Subject: Small drill rig for quarry and road benches

Hello,

Our customers drill short blast holes on benches too rough and narrow for a full-size rig. We want a wheeled, radio-controlled top hammer drill rig, worked by one person standing clear of it. We expect to sell 60 a year.

It drills 51 mm holes to 5.5 m deep, vertical, horizontal and out to either side. From one position it must cover at least 8 m² of vertical holes. It needs 9 kN of feed force, 350 N·m of rotation and at least 8 kW of percussion. Customers own R32 rods with left-hand rope thread, 3,660 and 3,050 mm long; the string weighs about 40 kg. The second rod has to go on without anyone touching it. Dust must be caught at the hole.

Folded for haulage, the rig may be 7 m long, 2.2 m wide and 7 t dry. It must climb 20°, reach 4 km/h, turn within its own length and keep every wheel loaded over a 200 mm rock. Please use our stock tyre, 10-16.5 on a 16.5 × 8.25 rim with eight bolts on 275 mm. Electrics are 24 V, and our working hydraulics run at 210 bar.

A stop button or a lost radio link must halt everything and hold every axis. Nobody should be able to touch the turning rods from the side.

We are a plate and welding shop with a machining cell. We have no foundry, and form tools and dies together may cost EUR 60,000. Build cost should stay under EUR 180,000 per rig.

Please send us a layout with your reasoning, and tell us plainly where it falls short.

Regards,
Product management

**Design reasoning**

**What the brief fixes**

A rig of 6.1 t weighs 60 kN. Climbing 20° takes 60 × sin 20° = 20.5 kN of thrust. Turning on the spot takes more. With friction of 0.7 and wheels 0.7 m from the middle, the scrub is 60 × 0.7 × 0.7 = 29 kN·m. Over a 1.63 m track that is 18 kN per side. Turning therefore sizes the drive.

The boom's worst case is a vertical feed at full reach. I estimate 1,450 kg outside the foot pin at a mean of 2.7 m, which is 38 kN·m.

**1. Carrier: rigid frame, two bogies, skid steering**

An articulated frame needs its joint between the axles, where the engine, pumps and compressor lie. A rigid frame with fixed axles lifts a wheel on the 200 mm rock. I put two wheels on each of two bogie beams. They swing ±10° on a 1,400 mm wheelbase, so one wheel can stand 2 × 700 × sin 10° = 243 mm above the other. Both pivots lie on one line, so a cylinder moves and holds each beam; without it the frame would tip.

Each wheel has an 820 cm³ radial piston motor with a disc brake, giving 4.2 kN·m. On a 390 mm radius the four give 43 kN, or 21.5 kN per side against 18.

Two legs fold down at the front and put their pads 3.4 m apart. Each gives 16 kN·m over about 1.02 m, or 16 kN. They steady the rig; they are not meant to lift its front with the boom out.

**2. Boom: folds back over the hoods**

A straight arm of the same length would put the tilt pin about 2.7 m further forward in transport. A 1,530 mm boom leaning back, with a jib coming forward from its knee, keeps the length down.

Vertical holes lie 1.6 to 3.5 m from the swing post, over ±55°. That is π × 110/360 × (3.5² − 1.6²) = 9.3 m².

| Axis | Needs (estimate) | Has |
|---|---|---|
| Lift, two 90 mm cylinders | 38 kN·m | 75 kN·m at full reach |
| Knee, 125 mm cylinder | 23 kN·m | 35 kN·m at either end |
| Roll-over, spline actuator | 8 kN·m | 12 kN·m |
| Feed tilt, 90 mm cylinder | 8 kN·m | 14 kN·m at its weaker end |
| Feed swing, 90 mm cylinder | 10.6 kN·m | 12.2 kN·m at its weaker end |

Boom and jib are closed S355 boxes. The 160 mm king post runs in two bushes about half a metre apart. Its weakest section is the 30 mm deep weld to the head plate. About 37 kN·m on a 160/100 mm ring (341 cm³) gives 109 MPa.

**3. Feed: an aluminium beam with a chain**

The carriage travels 3,480 mm. A direct cylinder would need more than twice that length, so a roller chain runs round two sprockets and returns inside the beam. The 315 cm³ motor's 655 N·m on a 57.9 mm pitch radius gives 11.3 kN; a 250 cm³ motor would give 8.99 and leave nothing for slide friction. The chain's 40 kN strength leaves a factor of 3.5.

The beam's box alone, 124 × 122 mm outside, weighs 63 kg in aluminium and 182 kg in steel. That extra 119 kg would hang at the boom's far end. Stainless strips cover the rails, and acetal slides run on them. Their holders bolt through clearance holes, so play can be taken up.

A 50 mm cylinder pulls the whole beam forward with 24 kN to set its spike on the rock. At full reach the spike stands 5.3 m ahead of the rear wheels, so that is 24 × 5.3 = 127 kN·m. The rig's weight holds its front down with only about 46 × 0.7 + 14 × 4.5 = 95 kN·m, taking the carrier's share at mid-wheelbase. The front would lift, so the pressure must be lowered there.

**4. Rock drill**

Oil at 210 bar acts on the ring between the 50 and 40 mm diameters, 707 mm², giving 14.8 kN. Taking 80% of that over 14 mm gives 166 J. At 55 blows a second this is 9 kW and needs 65 l/min. The piston is case hardened and runs in honed bronze guides. Drain grooves keep pressure off its seals.

A 100 cm³ motor turns the chuck through 25 and 54 teeth: 206 × 2.16 × 0.97 = 432 N·m. An 80 cm³ motor would turn it a quarter faster, but with 346 N·m it falls 4 short.

**5. Second rod, dust and guarding**

Two arms on one shaft swing the spare rod 34° onto the drill line. Two hydraulic jaws hold the string while the drill unscrews. A rubber skirt and suction tube at the hole feed a collector with four 0.8 m² filters. Mesh covers most of both sides and the top of the rod's path, with openings for the arms. Its holes are 40 mm, for which ISO 13857 asks 200 mm behind them; at the sides the rod is about 230 mm away. Holes of 46 mm might let a slim arm through. The left and top panels are 743 mm long and reach the guard's front frame; the right side's 715 mm panels would leave 120 mm open there.

**6. Covers and tooling money**

Doors, hatches and noses are thermoformed ASA. An injection mould for a 2 m door would take the tooling budget alone. One nose shape serves both sides. The other covers are cut and folded sheet.

**7. Power, control and stops**

Buying the 74.4 kW diesel, pumps, compressor, cylinders and valves leaves the shop with plate and machining work. Two 12 V batteries in series give 24 V. The stop circuit passes both buttons and the radio receiver. Losing it drops two relays, so the valves centre, the engine halts, and counterbalance valves and spring brakes hold the axes. The receiver sits in a steel cabinet, so its aerial stands on the roof.

Hose bundles climb the boom, loop round the knee and end at a bulkhead on the cradle. A second set loops on to the moving beam.

**Making it**

- Frame, bogies and boom: S355 plate, laser cut, folded where needed and welded. This needs no casting patterns.
- Bosses, king post and stub axles: turned.
- Pins: 42CrMo4, turned, hardened and ground, with bolted washers.
- Beam, slide holders and slides: extruded, so each has a constant section.
- Drill housings: flame-cut plate, milled; the barrel is turned and honed.
- Chuck and pinion: hobbed, broached and case hardened.

**Assembly and service**

1. Weld the frame and hood sheets, bore and paint.
2. Fit cooler and collector, then compressor, engine with pumps, tanks and electrics.
3. Fit the swing drive, close the hood and lower in the post.
4. Fit covers, bogies and wheels, then boom, legs, jib, outer jib, head and cradle.
5. Build the beam with its guard, rod arms, nose, carriage and drill; set it on the cradle and close the slides round it.
6. Lay hoses and harness, fill and test.

Side doors give daily access. The engine lid unbolts, and the filters lift out under the collector lid.

**Check against the brief**

The rotation brake and the further guards named below are not yet in the model that follows; they must be in before its release.

- Length 7 m: met, 6.27 m folded.
- Width 2.2 m: met, 1.92 m over the grease guns.
- Mass 7 t: met, 6.1 t dry.
- Hole depth 5.5 m: met by travel, about 6.2 m with both rods.
- Directions: met; tilt 0 to 95°, roll-over ±90°.
- Coverage 8 m²: met by geometry, 9.3 m²; leg clearance at the near corners is to be tested.
- Feed 9 kN: not yet shown. The bit's thrust lies 144 mm from the chain and the slides stand 570 mm apart, so their 45° faces carry 2 × 9 × 144/570 × √2 = 6.4 kN. At a friction of 0.3 that takes 1.9 kN, so the chain must pull 10.9 kN and has 11.3. That friction is a guess, and above 0.36 the feed falls short. It has to be measured on dirty rails; if it is higher, the motor must grow. The pressure is set back until 9 kN reaches the bit.
- Rotation 350 N·m: met, 432 N·m at working pressure.
- Percussion 8 kW: 9 kW calculated, to be tested.
- Slope and turning: met on thrust, each by itself; turning on the full slope is beyond the drive. Turning within its own length is missed when folded: the feed reaches 4.6 m ahead of the turning centre, so the rig sweeps a circle about 9.2 m across. To turn, it must first stand the feed upright at its nearest reach. With the post 1.23 m ahead of the turning centre and the guard 0.22 m beyond the rod, that sweeps 2 × (1.23 + 1.6 + 0.22) = 6.1 m, only just inside the folded 6.27 m; clearance and stability in that pose must be worked out. Stability is to be tested.
- Speed 4 km/h: met, 4.9 km/h.
- 200 mm rock: the travel is enough, 243 mm. The bogie cylinders must follow the ground at 5° a second, so keeping every wheel loaded needs a slow crossing and is to be tested.
- Tyres, rods and 24 V: met; 10-16.5 on 16.5 × 8.25 rims with eight bolts on 275 mm, left-hand R32 rods of 3,660 and 3,050 mm, and two 12 V batteries in series.
- 210 bar: met for cylinders and percussion; missed for the travel circuit, which runs higher, at 350 bar. At 210 its motors would give 21.5 × 210/350 = 12.9 kN per side against 18. Unless you allow 350 bar, they must grow to about 1,150 cm³.
- Hands-off rod change: to be tested. The jaws must hold joints tightened by percussion.
- Dust capture and stops: to be tested. Holding every axis is missed for the drill's rotation, which has no brake; a stop only cuts its oil. The rotation motor needs a spring-applied brake; its room beside the barrel has to be worked out.
- Rods out of reach: missed at two openings on the right, 350 and 220 mm long, at the back, which is open up to about 120 mm wide on each side of the beam, and on both sides ahead of the guard, where about 160 mm of rod is bare. People must be kept clear of the feed. Guards must close all these openings and cover the bare rod; their clearance to the arms and slides has to be worked out.
- Cost and tooling: not costed. Plate parts, bought hydraulics and thermoformed covers serve them. At 60 rigs a year, each rig has to be priced against EUR 180,000, and the forming tools and extrusion dies against EUR 60,000.

Other weak spots:

- The folded rig is about 3.2 m high, so it needs a low trailer.
- Feed swing has little margin with the feed rolled sideways and run fully back; run it forward first.
- The post weld needs a fatigue test, after a sum with the load reversing at each hole.
- Engine power is likely to fall short with percussion, rotation and compressor all at full load. They take about 23, 9 and 20 kW and the fans 8, which leaves 14 of the 74.4 kW for losses. Pumps at 90% and motors at 85% would use all of that, and throttling in the valves comes on top. A larger engine is needed, unless a test shows that these loads never peak together.

design.py (build123d, millimetres) builds the pieces and their assembly, and ends with product, the parts list, where each made piece names the folder of its shop programs. Its other words: bodies: what moves as one, the first standing still; joins: how the copies of a body hold; joints: a tree, each at 0 in the pose drawn; stops: copies that meet at the end of a range; loops: pins that close a linkage; couples: gears, screws, belts and cables; rolls: how it runs on the floor; cables: drawn only; order: each copy with the way it comes from, and how far; show: about six seconds of the product at work; along: threaded on before the wire is fixed; digs: goes into the ground; yearly: how many are made in a year; spec: the ratings, loads, sizes and flows of such a product; drives: what moves each axis; tools: tool points with their payload. Part 1 of 7:

FILE: design.py
"""Wheeled top hammer drill rig, radio controlled. x points forward, z up, and the right side is -y."""
import functools
import math
from collections import namedtuple

from build123d import *

# ---- Common sizes
CUT, KEEP = Mode.SUBTRACT, Mode.INTERSECT
RIGHT, LEFT = SIDES = (-1, 1)
UP, DOWN, FORE, AFT, PORT, STARBOARD = (0, 0, 1), (0, 0, -1), (1, 0, 0), (-1, 0, 0), (0, 1, 0), (0, -1, 0)
CLEAR = {4: 4.5, 6: 6.6, 8: 9, 10: 11, 12: 13.5, 16: 17.5, 20: 22}  # ISO 273 medium
PITCH = {4: 0.7, 6: 1, 8: 1.25, 10: 1.5, 12: 1.75, 16: 2, 20: 2.5, 22: 1.5}
HEX_HEAD = {6: (10, 4), 8: (13, 5.3), 10: (16, 6.4), 12: (18, 7.5), 16: (24, 10), 20: (30, 12.5), 22: (30, 14)}  # across flats, height
NUT_HEIGHT = {10: 8.4, 12: 10.8, 22: 8}  # ISO 4032, and a thin nut for panels
WELD_NUT = {6: (13, 7, 18.5, 2.5), 8: (16, 10, 22.5, 3)}  # DIN 977: across flats, height, flange and its thickness
PANEL_THREAD, PANEL_HOLE = 22, 22.5  # M22 x 1.5 of stop buttons and bulkhead unions
SKIN, LUG = 3, 15  # cover sheet, plate of a cylinder lug
WELD_GAP, RUN_PLAY, END_PLAY, EYE_GAP = 0.1, 0.08, 0.5, 1
OIL_BAR = 210
PIN_S, PIN_M, PIN_L, PIN_XL = 30, 40, 50, 60
PIN_HEAD, PIN_COLLAR, PIN_FLAT = 10, 7, 1  # height of the head, how far it stands out, what its flat leaves
PIN_LOCK = {30: (12, 25, 44, 4), 40: (16, 30, 56, 5), 50: (20, 40, 72, 6), 60: (20, 40, 72, 6)}  # bolt, its length, ISO 7094 washer
PIN_STOP = (60, 20, 10)
BUSH_FLANGE = 4
BUSH_OVERSIZE = {40: 0.05, 60: 0.07, 100: 0.09, 130: 0.1, 160: 0.1}  # s6, pressed into bores of H7
BUSHES = {40: (50, 58, 40), 60: (75, 83, 60), 100: (115, 135, 60), 130: (150, 170, 29), 160: (180, 200, 29)}  # ISO 4379: outside, flange, length
EYE = 40  # width of a cylinder's eye
CLEVIS = EYE + 2 * EYE_GAP
CLEVIS_GRIP = CLEVIS + 2 * LUG
RAM_WALL, RAM_GLAND, RAM_PISTON, RAM_PORT = 7.5, 45, 35, 22
Ram = namedtuple("Ram", "bore rod pin base_width eye_width reach closed stroke")  # reach: from the base pin to the end of the barrel
Taps = namedtuple("Taps", "d points way depth")  # blind tapped holes of a bought unit


def turned_point(point, centre, degrees):
    """A point of a plane, turned counter-clockwise about a centre."""
    a, x, y = math.radians(degrees), point[0] - centre[0], point[1] - centre[1]
    return centre[0] + x * math.cos(a) - y * math.sin(a), centre[1] + x * math.sin(a) + y * math.cos(a)


def ram_travel(base, eye, pivot, swing):
    """Closed length and stroke of a cylinder whose eye turns about the pivot through swing."""
    lengths = [math.dist(base, turned_point(eye, pivot, a)) for a in swing]
    return math.floor(min(lengths)) - 1, math.ceil(max(lengths)) - math.floor(min(lengths)) + 2


def ram_newtons(ram):
    return OIL_BAR / 10 * math.pi * ram.bore ** 2 / 4


def ram_torque(ram, base, eye, pivot):
    """N m that a cylinder gives about the pivot, as drawn."""
    lever = abs((base[0] - pivot[0]) * (eye[1] - pivot[1]) - (base[1] - pivot[1]) * (eye[0] - pivot[0])) / math.dist(base, eye)
    return round(ram_newtons(ram) * lever / 1000, -1)


def ring(d, count, start=0, centre=(0, 0)):
    return [turned_point((centre[0] + d / 2, centre[1]), centre, start + 360 * k / count) for k in range(count)]


def grid(xs, ys):
    return [(x, y) for x in xs for y in ys]


def both(size, centre=0):
    return centre - size, centre + size


def on_x(x, points):
    return [(x, a, b) for a, b in points]


def on_y(y, points):
    return [(a, y, b) for a, b in points]


def on_z(z, points):
    return [(a, b, z) for a, b in points]


def mirrored(points):
    """An outline that is symmetric about its second axis, from its half."""
    return [*points, *[(-p[0], *p[1:]) for p in points[::-1] if p[0]]]

# ---- Wheels: 10-16.5 tyres on 16.5 x 8.25 rims; z runs outward from the bogie's outer face
WHEEL_R, WHEELBASE, TYRE_MIDDLE, TYRE_LUGS = 390, 1400, 155, 24
TYRE_BEAD = 205.5  # radius of the free bead, which is stretched onto the rim
TYRE_CARCASS = [(105, TYRE_BEAD), (105, 222), (135, 262, 60), (135, 335, 50), (112, 368, 18)]  # from the middle plane, radius
TYRE_AIR = [(88, TYRE_BEAD), (88, 228), (116, 268, 40), (116, 325, 30), (96, 346, 12)]
TYRE_CROWN = [(132, 335), (134, 376, 12), (70, WHEEL_R, 150)]
TYRE_LUG = [(-22, 140), (-22, 62), (2, 28), (2, -12), (36, -12), (50, 30), (32, 72), (32, 140)]  # round the tyre, across it
RIM_SEAT, RIM_FLANGE, RIM_WELL, RIM_HALF, RIM_SHEET = 210, 222, 182, 105, 5
HUB_FACE, HUB_D, HUB_PILOT, HUB_CAP, RIM_DISC = 155, 320, 220, 200, 10
WHEEL_BOLTS = ring(275, 8, 22.5)  # ISO 4107, 8 x M20 on 275
WHEEL_TAPS = Taps(20, on_z(HUB_FACE, WHEEL_BOLTS), DOWN, 23)
MOTOR_BODY, MOTOR_LENGTH, MOTOR_FLANGE, MOTOR_SHAFT = 200, 170, 290, 90
MOTOR_BOLTS = ring(250, 6)
MOTOR_TAPS = Taps(16, on_z(0, MOTOR_BOLTS), UP, 22)
WHEEL_TORQUE = 43000 / 4 * WHEEL_R / 1000

# ---- Frame
FRAME_IN, FRAME_PLATE, FLOOR_PLATE, DECK_PLATE, TAIL_PLATE = 420, 20, 20, 10, 25
FRAME_OUT = FRAME_IN + FRAME_PLATE
BELLY, TAIL_BELLY, TAIL_FLOOR, DECK, SILL = 280, 560, 700, 1075, 1030
TAIL, TOWER_FRONT, FRONT_WALL, DECK_FRONT, FRAME_FRONT = -1600, -1130, 900, 1050, 1450
BODY_HALF, CHANNEL_HALF = 900, 400
POST_X, POST_FOOT, POST_NECK, POST_PLATE, POST_RING = 1230, 400, 905, 25, 150
FOOT_RING, NECK_RING = 200, 230  # seats of the post's bushes
LEG_SEAT = (420, 880)  # the leg brackets reach from the foot plate to the neck plate, which tie the frame sides
BELLY_LINE = [(TAIL, TAIL_BELLY), (-1180, TAIL_BELLY), (-900, BELLY), (FRONT_WALL, BELLY)]
FRAME_SIDE = [*BELLY_LINE, (1040, POST_FOOT), (FRAME_FRONT, POST_FOOT), (FRAME_FRONT, LEG_SEAT[1]), (1400, POST_NECK + POST_PLATE, 30), (DECK_FRONT - DECK_PLATE, POST_NECK + POST_PLATE),
              (DECK_FRONT - DECK_PLATE, DECK - DECK_PLATE, 24), (TOWER_FRONT, DECK - DECK_PLATE), (TOWER_FRONT, TAIL_FLOOR - TAIL_PLATE), (TAIL, TAIL_FLOOR - TAIL_PLATE)]
FRAME_SLOTS, FRAME_SLOT_Z = [(-1000, -760), (-680, -410), (-310, 355), (470, 700)], (880, 940)
HOSE_WINDOW = (-260, -40), (580, 760)
FRONT_WALL_TOP, FRONT_WINDOW = 1000, ((-390, -130), (425, 800))
FENDER = [(-1190, TAIL_FLOOR), (-850, DECK - DECK_PLATE)]
SILL_PLATE = [(TOWER_FRONT, DECK), (TOWER_FRONT, 755), (-880, SILL), (DECK_FRONT - 32, SILL), (DECK_FRONT - 32, DECK)]
APRON = 960  # lower edge of the deck's front flange
LAMP_GUARD, LAMP_GUARD_PLATE, LAMP_GUARD_RETURN = [(790, 1190, 8), (790, 1080, 8), (1050, 935, 8), (1090, 935), (1090, 1075)], 8, 70
BUMPER_X, BUMPER_HALF, BUMPER_PLATE, BUMPER_CORNER = -1680, 940, 15, 60
TOWER_CENTRE, CHUTE_D = (-1370, 605), 140
ENGINE_FEET, ENGINE_FOOT_Y, ENGINE_SHELF, SHELF_PLATE = (-1050, -520), 330, 700, 12

# ---- Bogies: outlines are drawn about the pivot
BOGIE_IN, BOGIE_OUT, BOGIE_PLATE, BOGIE_SHEET, BOGIE_HALF, BOGIE_END, BOGIE_SWING = 465, 660, 20, 10, 168, 868, 10
BOGIE_TOP = [(BOGIE_END, 0), (BOGIE_END, 70), (770, BOGIE_HALF), (-770, BOGIE_HALF), (-BOGIE_END, 70), (-BOGIE_END, 0)]
BOGIE_WIDTH = BOGIE_OUT - BOGIE_PLATE - BOGIE_IN - BOGIE_SHEET
BOGIE_MIDDLE = BOGIE_IN + BOGIE_SHEET + BOGIE_WIDTH / 2
BOGIE_BACK, BOGIE_HOSE_X, BOGIE_HOSE_D = 520, 250, 90
AXLE_D, AXLE_COLLAR, AXLE_ROOT, AXLE_TUBE = 100, 130, 330, (127, 12.5)
BOGIE_HUB, BOGIE_HUB_D = (457, 667), 150
AXLE_END = BOGIE_HUB[1] + BUSH_FLANGE + END_PLAY
CAP_D, CAP_PLATE, CAP_BOLTS = 150, 12, ring(60, 4)
BOGIE_EYE, BOGIE_ANCHOR = (240, 400), (790, 370)
LEVER_PAD_X, LEVER_PAD = (-70, 200), 25  # carries the levers across to the walls of the beam
BOGIE_LEVER = [(LEVER_PAD_X[0] + 10, BOGIE_HALF + LEVER_PAD), (LEVER_PAD_X[1] - 10, BOGIE_HALF + LEVER_PAD), (*BOGIE_EYE, 34)]
BOGIE_BRACKET = [(*BOGIE_ANCHOR, 34), (1030, 495), (1030, 565), (840, 565)]
OUTRIGGER_AT, OUTRIGGER = (915, 505), (100, 100, 8)
OUTRIGGER_BOLTS = grid(both(30, OUTRIGGER_AT[0]), both(30, OUTRIGGER_AT[1]))
FIT_BOLT, FIT_SHANK, FIT_SEAT = (16, 55), (17, 28), 16  # DIN 609: the shanks fill reamed holes in the cheek and in the spacer
BOGIE_RAM = Ram(63, 36, PIN_S, EYE, EYE, 400, *ram_travel(BOGIE_ANCHOR, BOGIE_EYE, (0, 0), both(BOGIE_SWING)))

# ---- Legs: outlines are drawn in (distance from the middle, z)
LEG_X, LEG_PIVOT, LEG_SWING = 1380, (680, 510), 110
LEG_Y, LEG_Z, LEG_TUBE = 825, (500, 1560), (80, 80, 8)
LEG_ANCHOR, LEG_EYE = (640, 820), (742, 1600)
LEG_BOSS_D, LEG_BOSS = 76, LEG_TUBE[0] + 2 * LUG
LEG_FORK = LEG_BOSS + 2 * (BUSH_FLANGE + END_PLAY)
LEG_HEEL = [(*LEG_PIVOT, 55), (LEG_Y + 15, LEG_Z[0] + 60), (LEG_Y + 15, 720), (LEG_Y - 35, 720)]
LEG_BRACKET = [(FRAME_OUT, LEG_SEAT[0]), (*LEG_PIVOT, 60), (*LEG_ANCHOR, 45), (FRAME_OUT, LEG_SEAT[1])]
PAD_AT, PAD_LEAN, PAD, PAD_PLATE, PAD_CLEAT = (885, 1620), 15, (190, 260), 12, (12, 210, 10)  # back of the pad's seat
PAD_BOLTS = [(x, -95) for x in both(22)]
PAD_CLEATS = both(52)
LEG_TOE = [(LEG_Y - 35, 1440), (LEG_Y + 25, 1440), *[turned_point((PAD_AT[0], PAD_AT[1] + z), PAD_AT, PAD_LEAN) for z in (-120, 100)], (*LEG_EYE, 36)]
LEG_RAM = Ram(63, 36, PIN_S, LEG_FORK - 2 * EYE_GAP, LEG_TUBE[0] - 2 * EYE_GAP, 690, *ram_travel(LEG_ANCHOR, LEG_EYE, LEG_PIVOT, (0, -LEG_SWING)))

# ---- Swing cylinder's anchor on the right frame side, drawn in (x, y)
SWING_Z, SWING_ANCHOR, SWING_EYE, SWING_RANGE = 491, (440, -290), (POST_X + 30, -240), 55
SWING_LUG = [(SWING_ANCHOR[0] - 200, -FRAME_IN), (SWING_ANCHOR[0] + 30, -FRAME_IN), (*SWING_ANCHOR, 45)]

# ---- Hood: sheet walls and roof, thermoformed doors and noses
ROOF, ROOF_BREAK, ROOF_CURVE, ROOF_EDGE, TUNNEL_TOP = 1830, 300, 900, 737, -250
NOSE_FOOT, NOSE_LEAN, NOSE_HEIGHT = 620, 28.5, 572  # the bulkhead between door and nose leans forward
BULKHEAD_TOP = turned_point((NOSE_FOOT - SKIN, DECK + NOSE_HEIGHT), (NOSE_FOOT - SKIN, DECK), -NOSE_LEAN)
ROOF_LINE = [(TOWER_FRONT - SKIN, ROOF - SKIN), (ROOF_BREAK, ROOF - SKIN, ROOF_CURVE), BULKHEAD_TOP]
HOOD_WALL = [(TAIL, ROOF - SKIN), *ROOF_LINE[1:], (NOSE_FOOT - SKIN, DECK), (TOWER_FRONT - SKIN, DECK), (TOWER_FRONT - SKIN, TAIL_FLOOR + 80), (FENDER[0][0], TAIL_FLOOR), (TAIL, TAIL_FLOOR)]
HOOD_WINDOWS = [((-1050, -400), (1120, 1770)), ((-340, 360), (1110, 1290)), ((-1450, -1200), (900, 1200))]
HATCH_X, HATCH_Z, HATCH_DEPTH = (-1620, -1362), (978, 1835), 100
TOWER_SIDE = [(TOWER_FRONT, 755), (TOWER_FRONT, ROOF - SKIN), (HATCH_X[1] + 4, ROOF - SKIN), (HATCH_X[1] + 4, HATCH_Z[0] - 4), (TAIL, HATCH_Z[0] - 4), (TAIL, TAIL_FLOOR), (FENDER[0][0], TAIL_FLOOR)]
HATCH_JAMB = BODY_HALF - HATCH_DEPTH - SKIN
GRILLE_SLOT, GRILLE_AT = (200, 22), grid((-220, 0, 220), range(920, 1720, 45))
LID_HALF, LID_BOLTS, LID_SLOT, LID_SLOTS = 436, grid((-1090, -690, -290), both(420)), (16, 240), grid(range(-620, -300, 50), both(170))
TUNNEL_FOOT, TUNNEL_WINDOW = (FRONT_WALL, FRONT_WALL_TOP + 6), ((880, 1250), (-370, -190))
TUNNEL_LENGTH = math.dist((TUNNEL_TOP, ROOF), TUNNEL_FOOT)
LEDGE, LEDGE_START, LEDGE_BOLTS = (960, 30, 8), 60, (60, 480, 900)
FORM_DRAFT, FORM_SKIRT, RIM_GAP = 3, 20, 0.5
DOOR_DEPTH, DOOR_WALL, DOOR_EDGE = 160, 3.6, 20
DOOR = [(TOWER_FRONT + 4, DECK + 5, 36), (612, DECK + 5, 36), (884, 1581, 40), (ROOF_BREAK, ROOF + 2, ROOF_CURVE), (TOWER_FRONT + 4, ROOF + 2, 36)]
DOOR_SHOULDER, DOOR_SKIRT = (60, 24), (34, 14)  # height and depth of the upper and the lower bevel
DOOR_CREASE = [(-920, 1260, 21), (-912, 1700, 40), (285, 1700, 700), (735, 1506, 21), (753, 1548, 21), (295, 1746, 746), (-957, 1746, 86), (-966, 1261, 21)]
CREASE_DEPTH, FLANK, BLEND, SHOULDER_BLEND, SKIRT_BLEND = 6, 25, 14, 14, 16
DOOR_PANEL, PANEL_DEPTH = [(-885, 1170, 45), (-135, 1170, 45), (5, 1680, 110), (-885, 1680, 45)], 9
DOOR_RIBS, RIB, RIB_Z = range(-810, -200, 108), (64, 6), (1225, 1640)
DOOR_GRIP, GRIP_DEPTH, LATCH_AT = [(-78, 1140, 36), (78, 1140, 36), (78, 1245, 36), (0, 1295, 36), (-78, 1245, 36)], 10, (0, 1200)
LATCH_BOLTS = grid(both(30), [LATCH_AT[1]])
STRIKER, STRIKER_Y = (60, 70, 8), 728
HINGE, HINGE_BOLTS, HINGE_BACKER, LATCH_PLATE = (128, 64, 4), grid(both(48), both(18)), (24, 60, 6), (84, 36)
DOOR_HINGES, HATCH_HINGES = grid([TOWER_FRONT], (1180, 1620)), grid([HATCH_X[1] + 2], (1150, 1680))
HATCH_WALL, HATCH_CORNER = 3.4, 40
NOSE_Y, NOSE_HALF, NOSE_WALL, NOSE_EDGE = 651, 249, 3.3, 32
NOSE_SIDE = [(6, 0), (NOSE_HEIGHT, 0), (550, 247), (167, 296)]  # up the bulkhead, ahead of it
LAMP_BAY, LAMP_FLOOR, LAMP_TAPER = ((-162, 162), (255, 465), 30), 175, 10
LAMP_X, LAMP_UP, LAMP_BOLTS, LAMP_BRACKET = both(80), 345, both(60), (330, 110, 4)
STOP_AT, GUN_AT, GUN_BOLTS = (-1200, 1330), (-1275, 1200), both(60)
LEAD_HOLE, TOWER_LEAD_Z, ROOF_LEAD_AT, NOSE_LEAD_UP = 50, ROOF - 90, (TOWER_FRONT - 40, -300), LAMP_UP - 120

# ---- Dust collector and fuel tank hang in the two rear towers; drawn about the tower's centre
WELL, WELL_FLANGE, WELL_PLATE = (380, 330), (440, 380), 6
WELL_BOLTS = [(208, -177), (208, 0), (208, 177), (-208, 177)]
HOPPER_TOP, HOPPER_FOOT, HOPPER_HALF, CHUTE_END = 980, 760, 95, 620
FILTER_D, FILTER_LENGTH, FILTER_AT, TUBE_PLATE_Z, FILTER_EARS = 127, 600, grid(both(78), both(78)), 1710, grid(both(82), [0])
INLET_AT, INLET_D, INLET_BOLTS = (60, 1045), 75, grid(both(45), both(50))
WEAR_PLATE = (WELL[0] - 2 * SKIN, 120)
FAN_AT, FAN_D, FAN_INLET = (-70, -75), 400, 120
FAN_TAPS = Taps(8, on_z(0, ring(146, 4, 45)), UP, 14)
PULSE_AT, PULSE_BOLTS = (150, 60), grid([0], both(45))
FUEL_FLOOR, FILLER_D, FILLER_BOLTS = 800, 60, ring(90, 3, 90)

CRANK = (-420, 0, 850)  # middle of the SAE 4 flywheel housing's face
MOUNT_D, MOUNT_HEIGHT, ENGINE_FOOT = 75, 40, 15
PUMP_BOLTS = grid(both(112), both(40))
PUMPS = {"Travel pump": (330, 95, (115, 215)), "Drilling pump": (230, 85, (80, 150)), "Gear pump": (190, 55, (50, 100, 150))}  # length, half width, ports
PUMP_FLANGE = 18
ENGINE_TAPS = Taps(12, on_x(0, PUMP_BOLTS), AFT, 24)
EXHAUST_AT, EXHAUST_D = (-950, 200), 76
COMPRESSOR_AT = (630, 170)
COMPRESSOR_TAPS = Taps(12, on_z(0, grid(both(170), both(150))), UP, 20)
COMPRESSOR_BOLTS = [(COMPRESSOR_AT[0] + x, COMPRESSOR_AT[1] + y) for x, y, _ in COMPRESSOR_TAPS.points]
COOLER_Z, COOLER = 1300, (760, 900, 130)
COOLER_TAPS = Taps(10, on_z(0, grid(both(360), both(400))), UP, 20)
OIL_TANK_AT, OIL_TANK, TANK_FOOT = (-575, 590), (980, 270, 600), 40
OIL_TANK_BOLTS = grid(both(OIL_TANK[0] / 2 + TANK_FOOT / 2), both(100))
OIL_LID_PORTS = {"Filler cap": (-300, 0), "Return filter": (110, 0)}
OIL_OUTLET = (120, 90), 70  # its stub takes a suction hose of 3 inch
BATTERY, BATTERY_AT, STRAP, BATTERY_TRAY = (175, 270, 200), grid((140, 315), [570]), (40, 4), 10
STRAP_X = BATTERY_AT[0][0] - BATTERY[0] / 2 - 1, BATTERY_AT[1][0] + BATTERY[0] / 2 + 1
STRAP_BOLTS = grid((STRAP_X[0] - 32, STRAP_X[1] + 32), [BATTERY_AT[0][1]])
ISOLATOR_AT, ISOLATOR_BOLTS = (555, 590), grid(both(45), [0])
OILER_AT, OILER, OILER_FOOT, OILER_BOLTS = (525, -610), (130, 200), (80, 200, 8), grid([0], both(85))
VALVE_AT, VALVE_SECTIONS, VALVE_PITCH = grid((-210, 230), [-600]), 9, 40
VALVE_TAPS = Taps(10, on_z(0, grid(both(170), both(60))), UP, 18)
CABINET_AT, CABINET = (-780, -470), (600, 240, 560)
CABINET_TAPS = Taps(8, on_z(0, grid((0, 240), (-50, -190))), UP, 14)
CABINET_LID_TAPS = Taps(6, on_y(-CABINET[1], grid(both(285), (15, CABINET[2] - 15))), PORT, 16)
CABINET_BACK, CABINET_GLANDS = -16, grid((-70, -120, -170), (60, 110, 160, 210))
CONTROLLER_AT, RECEIVER_AT, BOARD_AT, BOX_BOLTS = (-150, 400), (130, 420), (-60, 190), grid(both(95), both(50))
BOARD, BOARD_CORNER, BOARD_HOLE, BOARD_HOLES, BOARD_BOSS = (160, 100, 1.6), 3, 4.3, grid((-73, 0, 73), both(43)), 12
DEVICE_TAPS = Taps(6, on_y(CABINET_BACK, [(x + a, z + b) for x, z in (CONTROLLER_AT, RECEIVER_AT) for a, b in BOX_BOLTS]), PORT, 12)
BOARD_TAPS = Taps(4, on_y(CABINET_BACK - BOARD_BOSS, [(BOARD_AT[0] + a, BOARD_AT[1] + b) for a, b in BOARD_HOLES]), PORT, 10)
BEACON_AT, BEACON_BOLTS = (-1400, 0), ring(110, 3)
AERIAL_AT, AERIAL, AERIAL_STUD, AERIAL_SOCKET = (-1330, 220), (50, 80), 20, 64  # the receiver is shut in steel, so its aerial stands on the roof
RIGHT_DECK_BOLTS = [(CLEAR[10], [(x + a, y + b) for x, y in VALVE_AT for a, b, _ in VALVE_TAPS.points]), (CLEAR[8], [(CABINET_AT[0] + a, CABINET_AT[1] + b) for a, b, _ in CABINET_TAPS.points]),
                    (8, [(OILER_AT[0] + a, OILER_AT[1] + b) for a, b in OILER_BOLTS])]
LEFT_DECK_BOLTS = [(10, [(OIL_TANK_AT[0] + a, OIL_TANK_AT[1] + b) for a, b in OIL_TANK_BOLTS]), (6, [(ISOLATOR_AT[0] + a, ISOLATOR_AT[1] + b) for a, b in ISOLATOR_BOLTS])]

# ---- Post, drawn in (x, z)
POST_D, POST_JOURNAL, POST_BORE, POST_SHOULDER, POST_TOP, HEAD_PLATE = 160, 130, 60, 620, 975, 40
POST_BEVEL = 30  # at 45 degrees; the weld to the head plate fills this groove
POST_CAP, POST_CAP_BOLTS = 190, ring(105, 4)
POST_HEAD = POST_NECK + POST_PLATE + BUSH_FLANGE + END_PLAY
LEVER_HUB_D, LEVER_HUB_FOOT, LEVER_PIN_Z = 200, 440, 580
SWING_LEVER = [(POST_X, 0, 135), (*SWING_EYE, 45)]
BOOM_FOOT, BOOM_LENGTH, BOOM_ANGLE, BOOM_HALF, LIFT_RANGE = (1130, 1080), 1530, 137.5, 100, 100
BOOM_FORK, POST_CHEEK = BOOM_HALF + BUSH_FLANGE + END_PLAY, 20
POST_SIDE = [(1030, POST_HEAD + HEAD_PLATE), (1500, POST_HEAD + HEAD_PLATE), (1520, 1090, 60), (1450, 1250, 120), (1390, 1405, 60), (1080, 1420, 60), (1010, 1120, 120)]
POST_BRACE = (1486, 1110, 12)
LIFT_BASE, LIFT_Y, LIFT_EYE, TRUNNION_D, SET_SCREW = (1430, 1040), 180, 50, 80, 12
TRUNNION = 2 * (LIFT_Y - LIFT_EYE / 2 - EYE_GAP)
LIFT_GRIP = 2 * (LIFT_Y + LIFT_EYE / 2 + EYE_GAP)
SWING_RAM = Ram(90, 40, PIN_M, EYE, EYE, 550, *ram_travel(SWING_ANCHOR, SWING_EYE, (POST_X, 0), both(SWING_RANGE)))

# ---- Boom: x runs from the foot pin to the knee pin, and z toward its back
BOOM_SIDE = [(-90, -90, 88), (70, -90, 80), (180, -55, 150), (1350, -55, 150), (1460, -90, 80), (1620, -90, 88), (1620, 62, 60), (1200, 200, 250), (350, 200, 250), (-90, 62, 60)]
BACK_SEAM, FRONT_SEAM, BOOM_FRONT_Z = (38, 40), 48, -47  # from each pin: back and front run on to the bosses and close the box
BOOM_BACK, BOOM_FRONT = [(BOOM_LENGTH - BACK_SEAM[0], BACK_SEAM[1]), (1420, 117), (1200, 189), (350, 189), (110, 114), BACK_SEAM], (FRONT_SEAM, BOOM_LENGTH - FRONT_SEAM)
BOOM_PLATE, COVER_PLATE, BOOM_FRONT_PLATE, BOSS_D = 12, 10, 20, 110
BOOM_TRUNNION, KNEE_EYE, KNEE_EYE_WIDTH, KNEE_LUG = (1250, 15), (383, -151), 60, 20
KNEE_LUG_PLATE = [(490, BOOM_FRONT_Z), (220, BOOM_FRONT_Z), (*KNEE_EYE, 52)]
KNEE = turned_point((BOOM_FOOT[0] + BOOM_LENGTH, BOOM_FOOT[1]), BOOM_FOOT, BOOM_ANGLE)
LIFT_TOP = turned_point((BOOM_FOOT[0] + BOOM_TRUNNION[0], BOOM_FOOT[1] + BOOM_TRUNNION[1]), BOOM_FOOT, BOOM_ANGLE)
LIFT_RAM = Ram(90, 50, PIN_L, LIFT_EYE, LIFT_EYE, 960, *ram_travel(LIFT_BASE, LIFT_TOP, BOOM_FOOT, (0, -LIFT_RANGE)))

# ---- Jib, outer jib, head and cradle: x runs forward from the knee pin along the jib
JIB_DIP, KNEE_RANGE, ROLL_Z, ROLL_RANGE, TILT_RANGE, FEED_SWING_RANGE = 20.5, 100, 180, 90, 95, 45
JIB_END, JIB_FLANGE, FLANGE_PLATE, KNEE_BASE = 620, 360, 20, (200, 70)
JIB_SIDE = [(-150, -130, 125), (90, -130, 100), (150, 0, 50), (270, 0, 60), (300, 150, 40), (JIB_END, 50), (JIB_END, 310), (480, 370, 200), (260, 370, 250), (-150, 130, 150)]
JIB_ROOF = [(JIB_END - 6, 302), (480, 360), (260, 360), (-60, 172)]
JIB_PLATE, JIB_BELLY = 20, [(-54, 154), (330, 150), (JIB_END - 4, 62)]  # the belly runs back over the knee cylinder to the roof and closes the box
JIB_PLAY = 1  # the pins are longer by as much as the plates may be too thick, and float in the middle of their end play
JIB_GRIP = 2 * (BOOM_FORK + JIB_PLATE) + JIB_PLAY
KNEE_ROD = turned_point(turned_point((BOOM_FOOT[0] + KNEE_EYE[0], BOOM_FOOT[1] + KNEE_EYE[1]), BOOM_FOOT, BOOM_ANGLE), KNEE, JIB_DIP)
KNEE_ROD = KNEE_ROD[0] - KNEE[0], KNEE_ROD[1] - KNEE[1]
KNEE_RAM = Ram(125, 56, PIN_L, 2 * (BOOM_FORK - EYE_GAP), KNEE_EYE_WIDTH, 800, *ram_travel(KNEE_ROD, KNEE_BASE, (0, 0), (0, KNEE_RANGE)))
REST_AT, REST_TUBE, REST_TOP = (335, 50), (80, 80, 6), 476
ACTUATOR, ROLL_FLANGE = 395, 380
ACTUATOR_BOLTS = [turned_point((163, 0), (0, 0), a + b) for a in (0, 180) for b in (-27, -9, 9, 27)]
ROLL_BOLTS = ring(335, 12)
ACTUATOR_TAPS, ROLL_TAPS = Taps(16, on_z(0, ACTUATOR_BOLTS), UP, 28), Taps(16, on_z(ACTUATOR, ROLL_BOLTS), DOWN, 23)
ROLL_FACE = JIB_END + FLANGE_PLATE + ACTUATOR
ARM_START, ARM_HALF, ARM_BOX_END, TILT_PIN = ROLL_FACE + FLANGE_PLATE, 90, 1760, (1900, ROLL_Z)
ARM_SIDE = [(ARM_START, ROLL_Z - ARM_HALF), (1985, ROLL_Z - ARM_HALF, 85), (1985, 250, 65), (ARM_BOX_END, ROLL_Z + ARM_HALF, 100), (ARM_START, ROLL_Z + ARM_HALF)]
FISH_PLATE = [(ARM_START, ROLL_Z - 125), (1130, ROLL_Z - 125, 20), (1190, ROLL_Z - 85, 60), (1330, ROLL_Z - 80, 60), (1570, ROLL_Z, 6), (1330, ROLL_Z + 80, 60), (1190, ROLL_Z + 85, 60), (1130, ROLL_Z + 125, 20), (ARM_START, ROLL_Z + 125)]
FISH_SLOT, FISH_BOLTS = (1275, 160, 40), [(1385, ROLL_Z + 35), (1385, ROLL_Z - 35), (1445, ROLL_Z)]
TILT_BASE, TILT_EYE = (1150, -20), (2055, 52)
TILT_BASE_LUG = [(1190, ROLL_Z - ARM_HALF), (ARM_START, ROLL_Z - ARM_HALF), (ARM_START, 10), (*TILT_BASE, 42)]
TILT_RAM = Ram(90, 40, PIN_M, EYE, EYE, 540, *ram_travel(TILT_BASE, TILT_EYE, TILT_PIN, (0, -TILT_RANGE)))
HEAD_HALF, HEAD_Z, KING_X, KING_Z = ARM_HALF - BOOM_PLATE - BUSH_FLANGE - END_PLAY, (108, 275), 2260, (100, 411)
HEAD_SIDE = [(*TILT_PIN, 72), (2330, HEAD_Z[0]), (2360, 150), (2360, HEAD_Z[1]), (1990, HEAD_Z[1])]
HEAD_FLOOR, HEAD_ROOF = (1980, 2330), (2000, 2360)
TILT_LUG = [(2150, HEAD_Z[0]), (1985, HEAD_Z[0]), (*TILT_EYE, 42)]
FEED_SWING_Z, FEED_SWING_BASE, FEED_SWING_EYE = 350, (1440, -130), (2250, -175)
FEED_SWING_LEVER = [(KING_X, 0, 78), (*FEED_SWING_EYE, 42)]
HANGER_X, HANGER_Y, HANGER_FOOT = (1360, 1480), (-85, -5), 308
FEED_SWING_LUG = [(HANGER_X[0], HANGER_Y[0]), (*FEED_SWING_BASE, 42), (HANGER_X[1], HANGER_Y[0])]
FEED_SWING_RAM = Ram(90, 40, PIN_M, EYE, EYE, 540, *ram_travel(FEED_SWING_EYE, FEED_SWING_BASE, (KING_X, 0), both(FEED_SWING_RANGE)))
CRADLE_FLOOR, CRADLE_PLATE, CRADLE_TOP, CRADLE_IN, CRADLE_X, CRADLE_BOSS = 420, 20, 522, 100, (1340, 2500), (100, 480)
CRADLE_WALL = 15
YOKE_Z, YOKE_IN = (58, 83), 40  # a yoke round the head holds the foot of the king pin
YOKE_CHEEK = [(2395, YOKE_Z[1]), (2445, YOKE_Z[1]), (CRADLE_X[1], CRADLE_FLOOR), (2395, CRADLE_FLOOR)]
YOKE_ARM = [(KING_X, 0, 60), (2452, -66), (2452, 66)]
CRADLE_SIDE = [(CRADLE_X[0], CRADLE_FLOOR), (CRADLE_X[1], CRADLE_FLOOR), (2575, 495), (2575, CRADLE_TOP), (1215, CRADLE_TOP)]
SEAT_X, SEAT = (1335, 2450), (260, 330)
CRADLE_COVER, CRADLE_COVER_BOLTS = ((1365, 1485), (455, 505)), grid((1382, 1468), [480])
EXTEND_Y, EXTEND_BASE, EXTEND_EYE, EXTEND_RANGE = -58, (2090, 478), (658, 478), (-680, 120)
EXTEND_LUG = [(2050, CRADLE_FLOOR + CRADLE_PLATE), (2180, CRADLE_FLOOR + CRADLE_PLATE), (*EXTEND_BASE, 32)]
EXTEND_RAM = Ram(50, 32, PIN_S, EYE, EYE, 1180, EXTEND_BASE[0] - EXTEND_EYE[0] - EXTEND_RANGE[1], EXTEND_RANGE[1] - EXTEND_RANGE[0])
BULKHEAD_AT, BULKHEAD_PLATE, BULKHEAD_PORTS = (2475, 438), ((-300, -CRADLE_IN - CRADLE_WALL), (-150, 34)), [(-272, -110), (-216, -110), (-235, -60), (-175, -60), (-265, -10), (-205, -10), (-150, -20)]
BULKHEAD_TURN = 32

# ---- Feed: x runs along the beam, and z = 0 is the middle of its section
FEED_ORIGIN, BEAM_X, DRILL_LINE = (-242, 627), (-885, 4100), 220
RAIL_TIP, RAIL_FLANK, RAIL_BACK, RAIL_EDGE = (96, 48), 20, 8, 2
BEAM_HALF, BEAM_TOP, BEAM_BOTTOM, BEAM_ROOM = 62, 58, -64, ((-54, 54), (-51, 46), 10)
STRIP_SHEET, STRIP_HOOK = 1, 6
END_BOLTS, END_FLANGE, CHAIN_WINDOW = grid(both(74), both(RAIL_TIP[1])), ((-105, 105), (-80, 105), 10), ((-16, 16), (-54, 90), 6)
HOLDER, HOLDER_Y, HOLDER_Z, HOLDER_BOLTS, HOLDER_BOLT_Y = 240, (84, 150), (-42, 32), (-90, 0, 90), 133
SLIDE_BACK, SLIDE_HALF, SLIDE_PLAY, SLIDE_SCREWS = 116, 22, 0.3, both(50)
CHAIN_PITCH, SPROCKET_TEETH, CHAIN_Z, CHAIN_X, CHAIN = 19.05, 19, 18, (-975, 4187), (25, 16)  # ISO 606 12B-1 with heavy plates, 12BH
SPROCKET_R = CHAIN_PITCH / (2 * math.sin(math.pi / SPROCKET_TEETH))
SPROCKET_TOOTH, SPROCKET_HUB, FORK_IN = 11, 39, 20
TAIL_CHEEK = [(BEAM_X[0] - LUG, -70), (BEAM_X[0] - LUG, 100), (CHAIN_X[0], CHAIN_Z, 78)]
NOSE_PLATE_X = 4260
MOTOR_PILOT, MOTOR_EARS, MOTOR_EAR_PLATE = 82.55, grid([0], both(53)), 16  # SAE A two-bolt flange
FEED_SHAFT, ROTATION_SHAFT, KEYS = 32, 25, {25: (8, 3.3), 32: (10, 3.3)}  # DIN 6885 width, height above the shaft
ENCODER_BOLTS = grid([0], both(40))
FEED_SHAFT_END, MAGNET_SCREW, ENCODER_CUP = 2 * (FORK_IN + LUG) - 2, (8, 12), (30, 5)  # a magnet screwed into the end of the shaft turns in the cup of the encoder
FEED_SHAFT_TAP = Taps(MAGNET_SCREW[0], [(0, 0, FEED_SHAFT_END)], DOWN, 18)
CARRIAGE_X, CARRIAGE_HALF, CARRIAGE_HOLDERS, FEED_RANGE = (-110, 720), 155, (20, 590), (-250, 3230)
CARRIAGE_Z = RAIL_TIP[1] - HOLDER_Z[0]
ANCHOR_X, ANCHOR_TEETH, ANCHOR_PLATE, ROLLER_SEAT = 330, 8, 10, 12.4  # a comb under the carriage stands in the chain, and a keeper closes it from below
KEEPER_SPACER, KEEPER_PLATE, KEEPER_BOLTS = (150, 20, 23), 8, both(45)
KEEPER_Y = CHAIN[0] / 2 + KEEPER_SPACER[1] / 2 + END_PLAY
TENSION_TRAVEL, TENSION_X, TENSION_BLOCK = 6, (-25, 58), (44, 30)  # two screws draw the idler's pin along slots, over a link of slack
TENSION_BOLTS = grid(both(FORK_IN + LUG + TENSION_BLOCK[1] / 2), [CHAIN_Z])
BUFFER, BUFFER_Y, BUFFER_Z, BUFFER_BLOCK, BUFFER_BOLTS = (40, 30), 38, 100, (65, 40, 64), (26, 53)
BUFFER_X = CARRIAGE_X[0] + FEED_RANGE[0] - BUFFER[1], CARRIAGE_X[1] + FEED_RANGE[1] + BUFFER[1]
SADDLE_PLATE, SADDLE_PAD = 10, (200, 110, 10)
SADDLE_TOP = BEAM_BOTTOM - SADDLE_PAD[2]
SADDLE_X, SADDLE_BOLTS = ((685, 1115), (3680,)), grid(both(75), both(35))  # the pads of each saddle
REAR_SADDLE = [(580, -60, 10), (770, -105, 20), (860, -105, 20), (1000, -260, 20), (1120, -315, 20), (1300, -315, 20), (1300, -200, 20), (1210, 100, 40), (1090, 255, 10), (990, 255, 10), (880, 60, 20), (580, 60, 10)]
FRONT_SADDLE = [(3535, -260, 10), (3650, -315, 20), (3990, -325, 10), (3990, -215, 10), (3800, 60, 40), (3630, 255, 10), (3535, 255, 10)]
BEAM_LUG = [(1020, SADDLE_TOP - SADDLE_PLATE), (780, SADDLE_TOP - SADDLE_PLATE), (EXTEND_EYE[0] - FEED_ORIGIN[0], EXTEND_EYE[1] - FEED_ORIGIN[1], 32)]

# ---- Guard
GUARD_Y, GUARD_Z, GUARD_X, GUARD_POSTS = 230, (30, 410), (300, 4040), (1040, 3580)
GUARD_POST, GUARD_BAR = (60, 30, 3), (30, 30, 2)
GUARD_GAPS = [(GUARD_POSTS[0] + 30, 1420), (GUARD_POSTS[1] + 30, 3830)]  # the adder's arms pass here
MESH_PITCH, MESH_HOLE, MESH_LENGTH, MESH_ROWS, MESH_ROOF_ROWS = 44, 40, 715, 8, 10
MESH_SIDE, MESH_ROOF, MESH_SHORT, MESH_LONG = 395, 480, 195, 743  # five long panels reach from end to end of the left side and the roof
TRAY, TRAY_X, TRAY_Z = (90, 80, 30, 3), (1150, 3500), 110  # height of its back, width, height of its lip, sheet

# ---- Rod adder, drawn in (y, z)
ADDER_AXIS, ADDER_SWING, ADDER_X, ADDER_SHAFT, ADDER_HUB = (-275, -5), 34, (1210, 3740), (40, 5), (64, 110)
ADDER_GAP = 70
SPARE_ROD = turned_point((0, DRILL_LINE), ADDER_AXIS, ADDER_SWING)
ADDER_ARM = [(-233, -47, 40), (-233, 60, 60), (-275, 170, 90), (-215, 290, 20), (-205, 380, 18), (-275, 390, 35), (-330, 205, 140), (-470, 155, 38), (-460, 62, 38), (-350, 55, 50), (-317, -47, 40)]
ADDER_BOLTS = [(-425, 108), (-245, 350)]
GRIPPER_TAPS = Taps(12, on_z(0, ADDER_BOLTS), UP, ADDER_GAP)
ADDER_LUG = [(ADDER_AXIS[0] - 38, SADDLE_TOP), (ADDER_AXIS[0] + 55, SADDLE_TOP), (*ADDER_AXIS, 34)]
ADDER_ENDS = ADDER_X[0] - ADDER_HUB[1] / 2 - LUG - 5, ADDER_X[1] + ADDER_HUB[1] / 2 + LUG + 45
ADDER_PINS, CROSS_HOLE = [x - ADDER_ENDS[0] for x in (*ADDER_X, ADDER_ENDS[1] - 20)], 12.2
ADDER_DRIVE_BOLTS = grid((3880, 3960), both(32, ADDER_AXIS[0]))

# ---- Nose
NOSE_PLATE = mirrored([(60, -125, 20), (110, 60, 40), (175, 165, 15), (175, 275, 15), (60, 290, 30)])
GUIDE, GUIDE_BORE, GUIDE_SEAT_LENGTH = (70, 90, 17), 46, 36
GUIDE_PRESS = GUIDE[0] + 0.05
JAW_X, JAW_PLATE, JAW_STROKE, JAW_Y, JAW_HALF, JAW_RAM = 4232, 20, 20, (25, 72), 26, (90, 175)
JAW_BOLTS, JAW_BORE, JAW_ROD, JAW_RAM_BACK = grid([135], both(34)), 40, 25, 30
JAW_KEY, JAW_KEY_Y, JAW_KEY_SEAT = (80, 12, 8), 158, (5, 3.3)  # DIN 6885 A, and its depth in the nose plate and in the cylinder, whose thrust it takes
JAW_NOTCH, JAW_NOTCHES = 4, (6.25, 12.75, 19.25)  # along each flank; the lands between them meet the rod and its sleeve
JAW_GUIDE_PLATE, JAW_GUIDE_HALF, JAW_GUIDE_NOTCH, JAW_GUIDE_BOLTS = 25, 88, 39, both(62)
FOOT_IN, FOOT_PLATE, SPIKE_Z, SPIKE_X, SPIKE_D = 25, 12, 48, (4580, 4725), 50
SUCTION_D, SUCTION_WALL, SUCTION_X, SUCTION_PORT, SEAL_BOLTS = 194, 5, (4330, 4625), 4450, ring(130, 4, 45)
FOOT_TOP = DRILL_LINE - math.sqrt((SUCTION_D / 2) ** 2 - FOOT_IN ** 2)
FOOT = [(NOSE_PLATE_X + FLANGE_PLATE, -20), (4690, 20, 6), (4690, 70, 6), (4560, 90), (4550, FOOT_TOP), (NOSE_PLATE_X + FLANGE_PLATE, FOOT_TOP)]
SKIRT_R = SUCTION_D / 2 - 2.5  # stretched over the tube
SKIRT = [(SKIRT_R, -50), (SKIRT_R, 5), (127, 95), (130, 150)]  # its inside: radius, distance from the tube's end
SKIRT_WALL, SEAL_D, SEAL_SHEET, SUCTION_LID, ELBOW_STUB = 6, 160, 6, 8, 45
ROD_D, ROD_SLEEVE, ROD_THREAD, ROD_LENGTHS, BIT_D, ROD_PITCH = 32, (45, 150), 70, (3660, 3050), 51, 12.7
SPARE_ROD_X = 1020
ROD_TURNS, JAW_ON_SLEEVE = 6, round(JAW_STROKE - (ROD_SLEEVE[0] - ROD_D) / math.sqrt(2), 1)
ROD_RELEASE = 360 * ROD_TURNS

# ---- Rock drill: z runs along the drill line, y up, and x toward the rotation motor
BACK_HEAD, DRILL_BARREL, GEAR_COVER, GEAR_HOUSING, FRONT_HEAD = (100, 180), (180, 480), (480, 520), (520, 620), (620, 800)
DRILL_FOOT = DRILL_LINE - CARRIAGE_Z - LUG
DRILL_FEET = grid((sum(BACK_HEAD) / 2, GEAR_HOUSING[1] - 25), both(48))
BACK_HEAD_SIDE = mirrored([(75, -DRILL_FOOT), (75, 75, 18)])
TIE_BOLTS, SIDE_BOLT, BARREL_D, BARREL_BORE, GUIDE_SEAT, GUIDE_LENGTH = grid(both(55), both(55)), 410, 130, 50, 65, 80
PISTON_D, PISTON_X, PISTON_LAND, PISTON_STROKE, PISTON_PLAY = 40, (145, 505), (310, 392), 30, 0.06
GUIDE_PRESS_D, GUIDE_CLOSURE = GUIDE_SEAT + 0.05, 0.03  # the press fit closes the bore of a guide, and as much comes off the journals of the piston
SEAL_SEAT, SEAL_LENGTH, SPIGOT = 50, 8, (100, 4)
# The valve sends the oil to the rear chamber for the blow and to the front one for the return; the land uncovers a pilot hole to switch it each way.
BARREL_FLAT, VALVE_X, VALVE_BLOCK, ACCUMULATORS = 60, 330, (236, 70, 50), both(50)
CHAMBER_PORTS, PILOT_PORTS, HOSE_PORTS, VALVE_BOLTS = (12, (272, 396)), (4, (300, 374)), (-80, -30), grid(both(16), both(105))
DRAIN_PORTS, DRAIN_GROOVE = (4, both(108, VALVE_X)), (44, 6)  # a groove in each guide leads its leak oil to the return, so that the seal runs without pressure
ACCUMULATOR_TAPS = Taps(20, on_y(VALVE_BLOCK[2], grid([0], ACCUMULATORS)), STARBOARD, 26)
MODULE, CHUCK_TEETH, PINION_TEETH, BACKLASH, GEAR_X = 3, 54, 25, 0.2, (525, 561)
PINION_AT = MODULE * (CHUCK_TEETH + PINION_TEETH) / 2
GEAR_CASE = [(-75, -DRILL_FOOT), (75, -DRILL_FOOT), (PINION_AT, 0, 68), (0, 0, 112)]
GEAR_ROOM, PINION_ROOM, ROOM_DEPTH, PINION_WIDTH = 175, 88, 46, 45
BEARING, CHUCK_SHOULDER, CHUCK_HEX = (70, 110, 25), 82, 41  # taper roller bearing 32014
CHUCK_SEAT, CUP_SEAT, BEARING_SHIM = BEARING[0] + 0.02, BEARING[1] - 0.03, 0.5  # m5 and N7; the shim is chosen to set the preload
COVER_BOLTS = [turned_point((99, 0), (0, 0), a) for a in (90, 155, 205, 270)]
FRONT_BOLTS, FRONT_SPIGOT, FRONT_FLANGE, FRONT_D = ring(128, 6), (75, 8), (152, 20), 100
SHANK_D, SHANK_COLLAR, SHANK_END, FLUSH_X = 38, (52, 596), 1000, 755
FLUSH_ROOM, FLUSH_CAP, FLUSH_CAP_BOLTS = (44, 25), 6, ring(76, 4, 45)  # a ring of air round the shank keeps its hole open as it turns
FLUSH_SEAL_X = 714  # the rear seal lies in a closed groove, and the face of the spigot stops the collar of the shank
MIST_INLET, MIST_WAY, MIST_VENT = (-78, 0), (40, 665), (5, 660)  # oil mist enters the gear room, passes bearings and shank, and leaves under the front head
ROTATION_TORQUE = 206
PISTON_ROOM, BACK_ROOM, SPIGOT_SEAT, SHAFT_ROOM, MOTOR_SEAT = PISTON_D + 1, BACK_HEAD[1] - PISTON_X[0] + PISTON_STROKE, SPIGOT[1] + 0.2, 34, (MOTOR_PILOT + 0.05, 7)
TAP_DEPTH = {6: 14, 8: 20, 10: 26, 12: 28}


# ---- Sketches and plain solids that the pieces are built from
def outline(points):
    """A face through corners (x, y); a third number rounds that corner."""
    turning = sum(a[0] * b[1] - a[1] * b[0] for a, b in zip(points, [*points[1:], points[0]]))
    with BuildSketch() as face:
        Polygon(*[p[:2] for p in (points if turning > 0 else points[::-1])], align=None)
        for x, y, radius in (p for p in points if len(p) == 3):
            fillet(face.vertices().sort_by_distance((x, y, 0))[0], radius)
    return face.sketch


def rectangle(xs, ys, radius=0):
    return outline([(x, y, radius)[:3 if radius else 2] for x, y in ((xs[0], ys[0]), (xs[1], ys[0]), (xs[1], ys[1]), (xs[0], ys[1]))])


def circles(d, points=((0, 0),)):
    with BuildSketch() as faces:
        with Locations(*points):
            Circle(d / 2)
    return faces.sketch


def wrapped(stations):
    """A face drawn tight round corners (x, y) and eyes (x, y, radius), listed counter-clockwise."""
    eyes = [(Vector(s[0], s[1]), s[2] if len(s) == 3 else 0) for s in stations]
    runs = []
    for (a, ra), (b, rb) in zip(eyes, [*eyes[1:], eyes[0]]):
        out = (b - a).normalized().rotate(Axis.Z, -math.degrees(math.acos((ra - rb) / (b - a).length)))
        runs.append((a + out * ra, b + out * rb))
    with BuildSketch() as face:
        with BuildLine():
            for (a, b), (c, _) in zip(runs, [*runs[1:], runs[0]]):
                Line(a, b)
                if (c - b).length > 0.001:
                    TangentArc(b, c, tangent=b - a)
        make_face()
    return face.sketch


def band_corners(path, thickness, radius):
    """The corners of a strip that lies on the left of the path; radius is the inside of each bend."""
    points = [Vector(p[0], p[1]) for p in path]
    ways = [(b - a).normalized() for a, b in zip(points, points[1:])]
    near, far = [], []
    for p, given, a, b in zip(points, path, [ways[0], *ways], [*ways, ways[-1]]):
        q, bend = p + (a + b).rotate(Axis.Z, 90) * (thickness / (1 + a.dot(b))), a.cross(b).Z
        inner = given[2] if len(given) == 3 else radius
        radii = [(inner + thickness,), (inner,)][::1 if bend > 0 else -1] if abs(bend) > 1e-6 else [(), ()]
        near.append((p.X, p.Y, *radii[0]))
        far.append((q.X, q.Y, *radii[1]))
    return near + far[::-1]


def band(path, thickness, radius):
    """The section of a bent sheet."""
    return outline(band_corners(path, thickness, radius))


def box_section(width, height, wall):
    with BuildSketch() as section:
        RectangleRounded(width, height, 2 * wall)
        RectangleRounded(width - 2 * wall, height - 2 * wall, wall, mode=CUT)
    return section.sketch


def tube_section(d, wall):
    return circles(d) - circles(d - 2 * wall)


def half_section(points):
    """(radius, z) corners, to be revolved about z."""
    return Plane.XZ * outline(points)


def sleeve_section(outside, bore, length, edge=1):
    r, s = outside / 2, bore / 2
    return half_section([(s + edge, 0), (r - edge, 0), (r, edge), (r, length - edge), (r - edge, length), (s + edge, length), (s, length - edge), (s, edge)])


def rod(d, a, b):
    a, b = Vector(a), Vector(b)
    return Solid.make_cylinder(d / 2, (b - a).length, Plane(a, z_dir=b - a))


def block(xs, ys, zs, radius=0):
    with BuildPart() as solid:
        extrude(Plane.XY.offset(min(zs)) * rectangle(xs, ys, radius), abs(zs[1] - zs[0]))
    return solid.part


def drilled(d, points, way, depth):
    """Holes from the points along way, each ending in the drill's point."""
    with BuildPart() as hole:
        core = d - PITCH.get(d, 0)
        revolve(half_section([(0, 0), (d / 2, 0), (d / 2, depth), (core / 2, depth), (0, depth + 0.3 * core)] if d in PITCH else [(0, 0), (d / 2, 0), (d / 2, depth), (0, depth + 0.3 * d)]), Axis.Z)
    return [Plane(p, z_dir=way) * hole.part for p in points]


def tap_holes(*sets):
    return [rod(t.d, p, Vector(p) + Vector(t.way) * t.depth) for t in sets for p in t.points]


# ---- Standard parts
def hex_bolt(d, length):
    flats, height = HEX_HEAD[d]
    with BuildPart() as bolt:
        with BuildSketch():
            RegularPolygon(flats / 2, 6, major_radius=False)
        extrude(amount=height)
        add(rod(d, (0, 0, 0), (0, 0, -length)))
    return bolt.part


def hex_nut(d):
    with BuildPart() as nut:
        with BuildSketch():
            RegularPolygon(HEX_HEAD[d][0] / 2, 6, major_radius=False)
            Circle(d / 2, mode=CUT)
        extrude(amount=NUT_HEIGHT[d])
    return nut.part


def pin_washer(pin_d):
    bolt, _, outside, thickness = PIN_LOCK[pin_d]
    with BuildPart() as washer:
        extrude(circles(outside) - circles(CLEAR[bolt]), thickness)
    return washer.part


def flanged_bush(d):
    """z = 0 is the face of the flange that bears on the housing."""
    seat, flange, length = BUSHES[d]
    outside = seat + BUSH_OVERSIZE[d]
    with BuildPart() as bush:
        revolve(half_section([(d / 2, BUSH_FLANGE), (flange / 2, BUSH_FLANGE), (flange / 2, 0), (outside / 2, 0), (outside / 2, BUSH_FLANGE - length), (d / 2, BUSH_FLANGE - length)]), Axis.Z)
    return bush.part


def pin_thread(d):
    bolt, length, _, washer = PIN_LOCK[d]
    return length - washer + 4 * PITCH[bolt]

def pin_blank(d, grip):
    r, head, end = (d - RUN_PLAY) / 2, d / 2 + PIN_COLLAR, grip + END_PLAY
    with BuildPart() as pin:
        revolve(half_section([(0, -PIN_HEAD), (head - 1, -PIN_HEAD), (head, 1 - PIN_HEAD), (head, 0), (r, 0), (r, end - 2), (r - 1, end), (0, end)]), Axis.Z)
    return pin.part


def pivot_pin(d, grip):
    """Headed pin, tapped for its lock bolt; the largest have a flat on the head that a stop keeps from turning."""
    with BuildPart() as pin:
        add(pin_blank(d, grip))
        add(drilled(PIN_LOCK[d][0], [(0, 0, grip + END_PLAY)], DOWN, pin_thread(d)), mode=CUT)
        if d == PIN_XL:
            add(block((d / 2 + PIN_FLAT, d), both(d), (-PIN_HEAD, 0)), mode=CUT)
    return pin.part


def make_pin_stop():
    length, width, thickness = PIN_STOP
    with BuildPart() as stop:
        extrude(rectangle((0, width), both(length / 2), 2), thickness)
    return stop.part


def ram_barrel(ram):
    """The base pin stands on z at the origin, and the rod leaves along x."""
    neck, gland, outside = 1.2 * ram.pin + 8, ram.reach - RAM_GLAND, ram.bore + 2 * RAM_WALL
    with BuildPart() as barrel:
        add(rod(outside, (neck, 0, 0), (ram.reach, 0, 0)))
        add(rod(outside + 6, (gland, 0, 0), (ram.reach - 8, 0, 0)))
        extrude(circles(1.8 * ram.pin), ram.base_width / 2, both=True)
        extrude(rectangle((0, neck + 1), both(0.6 * ram.pin)), min(ram.base_width, ram.bore * 0.7) / 2 - 1, both=True)
        add([rod(RAM_PORT, (x, 0, 0), (x, outside / 2 + 10, 0)) for x in (neck + 25, gland - 20)])
        add(rod(ram.bore, (gland - ram.stroke - RAM_PISTON, 0, 0), (gland, 0, 0)), mode=CUT)
        add(rod(ram.rod + RUN_PLAY, (gland, 0, 0), (ram.reach, 0, 0)), mode=CUT)
        Hole(ram.pin / 2)
    return barrel.part


def ram_rod(ram):
    """The eye's pin stands on z at the origin, and the piston lies toward -x."""
    piston = ram.reach - RAM_GLAND - ram.stroke - ram.closed
    with BuildPart() as plunger:
        add(rod(ram.rod, (piston, 0, 0), (-1.2 * ram.pin - 8, 0, 0)))
        add(rod(ram.bore - RUN_PLAY, (piston - RAM_PISTON, 0, 0), (piston, 0, 0)))
        extrude(circles(1.8 * ram.pin), ram.eye_width / 2, both=True)
        extrude(rectangle((-1.2 * ram.pin - 9, 0), both(0.6 * ram.pin)), min(ram.eye_width, ram.rod + 6) / 2 - 1, both=True)
        Hole(ram.pin / 2)
    return plunger.part


# ---- Wheels
def make_tyre():
    def section(points):
        return half_section([(p[1], p[0] + TYRE_MIDDLE, *p[2:]) for p in mirrored(points)])

    with BuildPart() as tread:
        revolve(section(TYRE_CROWN), Axis.Z)
        extrude(Plane.YZ.offset(RIM_FLANGE) * Pos(0, TYRE_MIDDLE) * outline(TYRE_LUG), WHEEL_R, mode=KEEP)
    other_row = Pos(0, 0, 2 * TYRE_MIDDLE) * Rot(0, 0, 180 / TYRE_LUGS) * mirror(tread.part, Plane.XY)
    with BuildPart() as tyre:
        revolve(section(TYRE_CARCASS), Axis.Z)
        add([Rot(0, 0, 360 * k / TYRE_LUGS) * lug for k in range(TYRE_LUGS) for lug in (tread.part, other_row)])
        revolve(section(TYRE_AIR), Axis.Z, mode=CUT)
    return tyre.part


def make_rim():
    barrel = [(RIM_HALF + RIM_SHEET, RIM_SEAT - RIM_SHEET, 4), (RIM_HALF + RIM_SHEET, RIM_FLANGE), (RIM_HALF, RIM_FLANGE), (RIM_HALF, RIM_SEAT), (72, RIM_SEAT), (50, RIM_WELL + RIM_SHEET)]
    inside = [(52, RIM_WELL), (74, RIM_SEAT - RIM_SHEET)]
    with BuildPart() as rim:
        revolve(half_section([(p[1], p[0] + TYRE_MIDDLE, *p[2:]) for p in mirrored(inside + barrel)]), Axis.Z)
        extrude(Plane.XY.offset(HUB_FACE) * (circles(2 * RIM_WELL + 2) - circles(HUB_PILOT + 0.4) - circles(CLEAR[20], WHEEL_BOLTS)), RIM_DISC)
    return rim.part


def make_wheel_motor():
    with BuildPart() as case:
        revolve(half_section([(0, -MOTOR_LENGTH), (70, -MOTOR_LENGTH), (70, -120), (MOTOR_BODY / 2, -110), (MOTOR_BODY / 2, 0), (MOTOR_FLANGE / 2, 0), (MOTOR_FLANGE / 2, 22), (100, 22), (85, 130),
                              (MOTOR_SHAFT / 2, 130), (MOTOR_SHAFT / 2, 10), (60, 10), (60, -40), (0, -40)]), Axis.Z)
        add([rod(30, (-80, y, -140), (80, y, -140)) for y in both(25)])
        add(tap_holes(MOTOR_TAPS), mode=CUT)
    return case.part


def make_wheel_hub():
    shaft, pilot_end = (MOTOR_SHAFT - RUN_PLAY) / 2, HUB_FACE + RIM_DISC + 2
    with BuildPart() as hub:
        revolve(half_section([(0, -39), (59, -39), (59, 9.8), (shaft, 9.8), (shaft, 130.2), (70, 130.2), (70, 132), (HUB_D / 2, 132), (HUB_D / 2, HUB_FACE), (HUB_PILOT / 2, HUB_FACE), (HUB_PILOT / 2, pilot_end),
                              (HUB_CAP / 2, pilot_end), (HUB_CAP / 2, 238, 10), (80, 240), (76, 234), (52, 238), (46, 256, 8), (0, 258)]), Axis.Z)
        add(tap_holes(WHEEL_TAPS), mode=CUT)
    return hub.part


# ---- Frame
def make_frame_side():
    with BuildPart() as side:
        extrude(outline(FRAME_SIDE), FRAME_PLATE)
        for xs in FRAME_SLOTS:
            extrude(rectangle(xs, FRAME_SLOT_Z, 8), FRAME_PLATE, mode=CUT)
        extrude(rectangle(*HOSE_WINDOW, 40), FRAME_PLATE, mode=CUT)
        with Locations((0, WHEEL_R)):
            Hole((AXLE_D + WELD_GAP) / 2)
    return side.part


def make_belly_plate():
    with BuildPart() as belly:
        extrude(Plane.XZ * band(BELLY_LINE, FLOOR_PLATE, 45), FRAME_IN, both=True)
        add([rod(CLEAR[12], (x, y, BELLY), (x, y, BELLY + FLOOR_PLATE)) for x, y in COMPRESSOR_BOLTS], mode=CUT)
    return belly.part
